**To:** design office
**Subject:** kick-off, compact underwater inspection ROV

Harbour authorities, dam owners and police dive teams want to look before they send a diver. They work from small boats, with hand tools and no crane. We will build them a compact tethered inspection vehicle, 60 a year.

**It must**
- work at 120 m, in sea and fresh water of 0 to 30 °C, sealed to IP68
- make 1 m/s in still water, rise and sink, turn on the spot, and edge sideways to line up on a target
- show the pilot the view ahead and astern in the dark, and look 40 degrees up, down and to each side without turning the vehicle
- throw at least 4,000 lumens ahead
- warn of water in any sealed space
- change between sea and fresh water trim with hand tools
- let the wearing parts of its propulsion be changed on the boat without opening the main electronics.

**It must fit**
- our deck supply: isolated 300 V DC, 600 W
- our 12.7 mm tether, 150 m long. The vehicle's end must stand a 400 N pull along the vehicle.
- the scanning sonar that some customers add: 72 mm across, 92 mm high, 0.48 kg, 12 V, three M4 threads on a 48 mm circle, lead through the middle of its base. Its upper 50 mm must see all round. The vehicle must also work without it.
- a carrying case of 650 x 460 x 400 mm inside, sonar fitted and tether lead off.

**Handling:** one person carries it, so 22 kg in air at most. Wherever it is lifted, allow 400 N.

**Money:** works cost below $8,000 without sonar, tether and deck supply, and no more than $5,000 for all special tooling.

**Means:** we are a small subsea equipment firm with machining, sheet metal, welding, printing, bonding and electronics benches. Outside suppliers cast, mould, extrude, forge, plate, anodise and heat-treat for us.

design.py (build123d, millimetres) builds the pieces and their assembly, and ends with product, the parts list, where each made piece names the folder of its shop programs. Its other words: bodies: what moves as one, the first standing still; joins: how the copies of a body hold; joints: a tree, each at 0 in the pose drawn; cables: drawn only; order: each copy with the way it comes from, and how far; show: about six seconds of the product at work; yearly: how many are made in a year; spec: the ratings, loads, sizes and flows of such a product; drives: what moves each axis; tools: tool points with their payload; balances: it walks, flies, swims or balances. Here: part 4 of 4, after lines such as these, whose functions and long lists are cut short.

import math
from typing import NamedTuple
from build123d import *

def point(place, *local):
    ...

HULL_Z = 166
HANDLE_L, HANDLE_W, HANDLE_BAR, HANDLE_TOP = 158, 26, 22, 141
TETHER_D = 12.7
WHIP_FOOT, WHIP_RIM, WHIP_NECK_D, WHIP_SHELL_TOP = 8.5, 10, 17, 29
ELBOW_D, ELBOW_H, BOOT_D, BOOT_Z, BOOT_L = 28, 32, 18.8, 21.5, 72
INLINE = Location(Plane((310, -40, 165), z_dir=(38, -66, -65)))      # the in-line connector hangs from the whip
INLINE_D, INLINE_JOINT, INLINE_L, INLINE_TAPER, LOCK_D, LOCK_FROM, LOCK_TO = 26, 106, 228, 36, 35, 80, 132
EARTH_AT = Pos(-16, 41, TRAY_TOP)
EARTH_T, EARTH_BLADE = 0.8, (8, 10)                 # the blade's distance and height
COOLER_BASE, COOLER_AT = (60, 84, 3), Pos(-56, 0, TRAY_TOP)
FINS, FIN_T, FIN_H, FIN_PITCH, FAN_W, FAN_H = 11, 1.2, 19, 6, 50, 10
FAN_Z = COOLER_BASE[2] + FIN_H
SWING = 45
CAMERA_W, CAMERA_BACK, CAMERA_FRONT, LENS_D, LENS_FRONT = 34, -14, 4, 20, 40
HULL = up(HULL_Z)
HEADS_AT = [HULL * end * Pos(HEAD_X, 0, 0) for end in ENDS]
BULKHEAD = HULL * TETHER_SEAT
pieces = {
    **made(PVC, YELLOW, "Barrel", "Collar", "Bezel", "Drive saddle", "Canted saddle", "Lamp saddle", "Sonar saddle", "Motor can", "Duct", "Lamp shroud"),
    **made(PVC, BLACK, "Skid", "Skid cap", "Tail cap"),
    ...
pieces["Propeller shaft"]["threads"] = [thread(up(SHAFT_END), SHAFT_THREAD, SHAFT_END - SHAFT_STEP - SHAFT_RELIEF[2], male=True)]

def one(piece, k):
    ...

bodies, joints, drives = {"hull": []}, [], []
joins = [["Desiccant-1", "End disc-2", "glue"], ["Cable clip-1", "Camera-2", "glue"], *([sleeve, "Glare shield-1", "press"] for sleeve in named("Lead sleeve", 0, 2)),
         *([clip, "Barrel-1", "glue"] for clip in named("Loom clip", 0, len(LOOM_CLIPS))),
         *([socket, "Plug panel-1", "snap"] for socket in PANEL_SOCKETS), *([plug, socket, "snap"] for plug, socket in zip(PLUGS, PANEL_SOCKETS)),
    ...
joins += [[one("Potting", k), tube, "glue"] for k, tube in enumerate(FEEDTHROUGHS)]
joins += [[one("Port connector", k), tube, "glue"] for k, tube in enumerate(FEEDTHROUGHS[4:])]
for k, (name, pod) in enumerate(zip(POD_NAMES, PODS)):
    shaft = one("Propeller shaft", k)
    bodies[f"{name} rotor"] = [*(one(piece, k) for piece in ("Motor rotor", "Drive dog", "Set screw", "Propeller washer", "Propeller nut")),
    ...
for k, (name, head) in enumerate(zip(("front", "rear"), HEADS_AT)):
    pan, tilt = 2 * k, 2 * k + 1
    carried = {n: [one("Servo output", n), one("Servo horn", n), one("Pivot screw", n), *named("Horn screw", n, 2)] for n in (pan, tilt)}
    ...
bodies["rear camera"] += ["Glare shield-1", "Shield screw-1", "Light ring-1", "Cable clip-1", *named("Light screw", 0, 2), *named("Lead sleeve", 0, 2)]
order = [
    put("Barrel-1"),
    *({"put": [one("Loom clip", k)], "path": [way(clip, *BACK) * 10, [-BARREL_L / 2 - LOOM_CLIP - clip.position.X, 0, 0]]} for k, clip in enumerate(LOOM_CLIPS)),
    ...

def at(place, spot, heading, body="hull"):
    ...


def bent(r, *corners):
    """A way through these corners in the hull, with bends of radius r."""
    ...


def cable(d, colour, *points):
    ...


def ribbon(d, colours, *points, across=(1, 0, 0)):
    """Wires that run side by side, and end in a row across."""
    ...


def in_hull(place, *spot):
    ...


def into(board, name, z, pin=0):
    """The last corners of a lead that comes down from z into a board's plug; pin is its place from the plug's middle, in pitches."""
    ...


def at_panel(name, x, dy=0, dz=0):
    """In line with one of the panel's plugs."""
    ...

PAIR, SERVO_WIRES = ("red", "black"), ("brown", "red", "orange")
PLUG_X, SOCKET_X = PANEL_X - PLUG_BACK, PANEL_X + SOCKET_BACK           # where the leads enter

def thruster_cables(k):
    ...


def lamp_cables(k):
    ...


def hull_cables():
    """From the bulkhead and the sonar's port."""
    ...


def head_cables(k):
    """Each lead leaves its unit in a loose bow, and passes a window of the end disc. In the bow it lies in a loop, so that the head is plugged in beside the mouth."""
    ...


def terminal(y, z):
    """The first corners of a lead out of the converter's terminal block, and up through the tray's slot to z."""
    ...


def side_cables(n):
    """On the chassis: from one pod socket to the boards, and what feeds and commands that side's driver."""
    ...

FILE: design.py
def chassis_cables():
    blade = in_hull(HULL * EARTH_AT, EARTH_BLADE[0], 0, EARTH_BLADE[1])
    fan = in_hull(HULL * COOLER_AT, FAN_W / 2, FAN_W / 2 - 6, FAN_Z + FAN_H / 2)
    return [*ribbon(2, PAIR, *bent(7.5, at_panel("mains", SOCKET_X, -2), at_panel("mains", SOCKET_X + 6, -2), (SOCKET_X + 24, -2, 10), *terminal(-2, 10)[::-1]), across=(0, 1, 0)),
            cable(2, "green", *bent(7, at_panel("mains", SOCKET_X, 6), at_panel("mains", SOCKET_X + 6, 6), (SOCKET_X + 24, 12, 8), (blade.X, blade.Y, 6), blade)),
            *ribbon(2, PAIR, *bent(7.5, *terminal(12, 29.5), *into(0, "supply", 29.5)), across=(0, 1, 0)),
            cable(3.5, "grey", *bent(12, at_panel("signal", SOCKET_X, -4), at_panel("signal", SOCKET_X + 20, -4), (-20, -26, 28), *into(0, "tether", 28))),
            cable(3, "grey", *bent(10.5, at_panel("signal", SOCKET_X, 4), at_panel("signal", SOCKET_X + 20, 4), (-20, -10, 26), *into(0, "sonar", 26))),
            cable(4, "grey", *bent(13.5, at_panel("head", SOCKET_X), at_panel("head", SOCKET_X + 20), (-20, 24, 29), (70, 24, 29), *into(0, "front head", 29))),
            *ribbon(1, (*PAIR, "blue", "white"), *bent(7, fan, fan + Vector(8, 0, 0), (fan.X + 12, fan.Y, 14), (15, 29, 23), *into(0, "cooler", 23))),
            *side_cables(0), *side_cables(1)]


# Rails
#   300 V DC, 2 A    from the isolated deck supply, by the tether's power pair and the mains plug, to the converter. The deck's main switch
#                    and ground-fault trip cut it, and with it every drive; the controller stops the motors after 0.5 s without commands.
#                    The tether's earth core goes to the tag on the bulkhead's shell, and a bond on to the tray, which carries the converter's case.
#   36 V, 16.7 A     from the converter: a 1 mm2 pair to each driver board (8 A at peak, 10 A fuse), a 0.5 mm2 pair to the control board.
#   12 V, 0.7 A      from the control board: both cameras, the rear light ring, the fan, and the sonar behind a switch and a resetting fuse.
#   5 V, 2.5 A       from the control board: the four servos, the controller and the line drivers.
# Loads
#   4 motors         a MOSFET H-bridge each on their side's driver board, 3.1 A at full thrust; a 0.5 mm2 pair by the pod plug to the motor's plug.
#                    Each bridge's own shunt and comparator cut every pulse at 3.6 A, and tell the controller, which stops a fouled motor after 2 s.
#                    Without pulses all four MOSFETs are off, and the pod is dead. A motor coasts for 0.1 s before it reverses.
#                    The canted pair's limits are wired together: what slows or stops one, slows or stops both. A roll sensor trims the pair
#                    to keep it level, and cuts it at 25 degrees. Opposed, the pair heels the vehicle too: it is held to 4.5 N each, 18 degrees.
#   2 lamps          a 1.5 A fuse and a MOSFET, off unless driven, on their side's driver board, 0.8 A; a pair by the pod plug to a port connector.
#   4 servos         three-core leads by their head's plug to the control board; each holds by its gears and reads its own potentiometer.
#   2 cameras        three-core leads by their head's plug to the control board, whose switch and balanced driver put one on the tether's video pair.
#   6 leak probes    one in each pod and two in the hull; two-core leads to the controller's analogue inputs, each behind 100 kohm and a clamp.
#   sonar            four-core lead by a port connector and the signal plug to the control board, and on by the tether's spare pair.
#   cooler           four-core lead to the control board: the fan, and a thermistor that throttles the motors from 70 C.
#   driver boards    an eight-way flat cable each from the controller, which takes its commands from the tether's RS-485 pair.
# Heat: motors and lamps shed theirs through aluminium to the water. At full power, 540 W, 33 W arise in the hull, whose stirred air stands 24 K over
# the water. The converter's 16 W pass the cooler with 13 K more: its case reaches 67 C in water of 30 C.
# In the hull leads are drawn at their whole length; their contacts are pushed into the plugs outside the bow, before the looms are laid.
cables = [
    cable(TETHER_D, "black", at(INLINE, (0, 0, INLINE_L), (0, 0, 1)),
          at(Location(), (414, -228, TETHER_D / 2), (0.35, -1, 0)), at(Location(), (422, -295, TETHER_D / 2), (-0.1, -1, 0))),
    *hull_cables(), *chassis_cables(),
    *(lead for k in range(4) for lead in thruster_cables(k)),
    *(lead for k in range(2) for lead in lamp_cables(k) + head_cables(k)),
]


def thrust(port, starboard, dive, sway=0):
    """Turns that drive it ahead and down; the port propellers are right-handed, and point aft and up."""
    return {"port drive": -port, "starboard drive": starboard, "port canted": -dive - sway, "starboard canted": dive - sway}


product = {
    "name": "SeaOtter-2 inspection ROV",
    "yearly": 60,
    "pieces": pieces,
    "bodies": bodies,
    "joins": joins,
    "joints": joints,
    "drives": drives,
    "tools": [{"on": one("Camera", k), "at": point(head, LENS_FRONT, 0, 0), "payload_kg": 0} for k, head in enumerate(HEADS_AT)],
    "balances": True,                               # it swims
    "cables": cables,
    "order": order,
    "show": [
        {"light": True, "seconds": 0.4},
        {"move": {**thrust(0, 0, 1080), "front tilt": -SWING, "rear tilt": SWING}, "seconds": 1.2, "steady": True},
        {"move": {**thrust(1440, 1440, 1440), "front pan": SWING, "front tilt": 0, "rear pan": -SWING, "rear tilt": 0}, "seconds": 1.5, "steady": True},
        {"move": {**thrust(2880, 0, 1800), "front pan": -SWING, "front tilt": SWING, "rear pan": SWING, "rear tilt": -SWING}, "seconds": 1.8, "steady": True},
        {"move": {**thrust(3240, 360, 1800, 360), "front pan": 0, "front tilt": 0, "rear pan": 0, "rear tilt": 0}, "seconds": 1.3, "steady": True}],
    "spec": {"grams": 19500, "size": [None, 406, None], "volts": 300, "watts": 600, "ip": 68,
             "loads": [{"on": "Handle-1", "newtons": 400, "way": [0, 0, 1], "at": [0, 0, HULL_Z + HANDLE_TOP - HANDLE_BAR]},
                       {"on": "Elbow shell-1", "newtons": 400, "way": [1, 0, 0], "at": point(BULKHEAD, WHIP_NECK_D / 2, 0, BOOT_Z)}]},
}
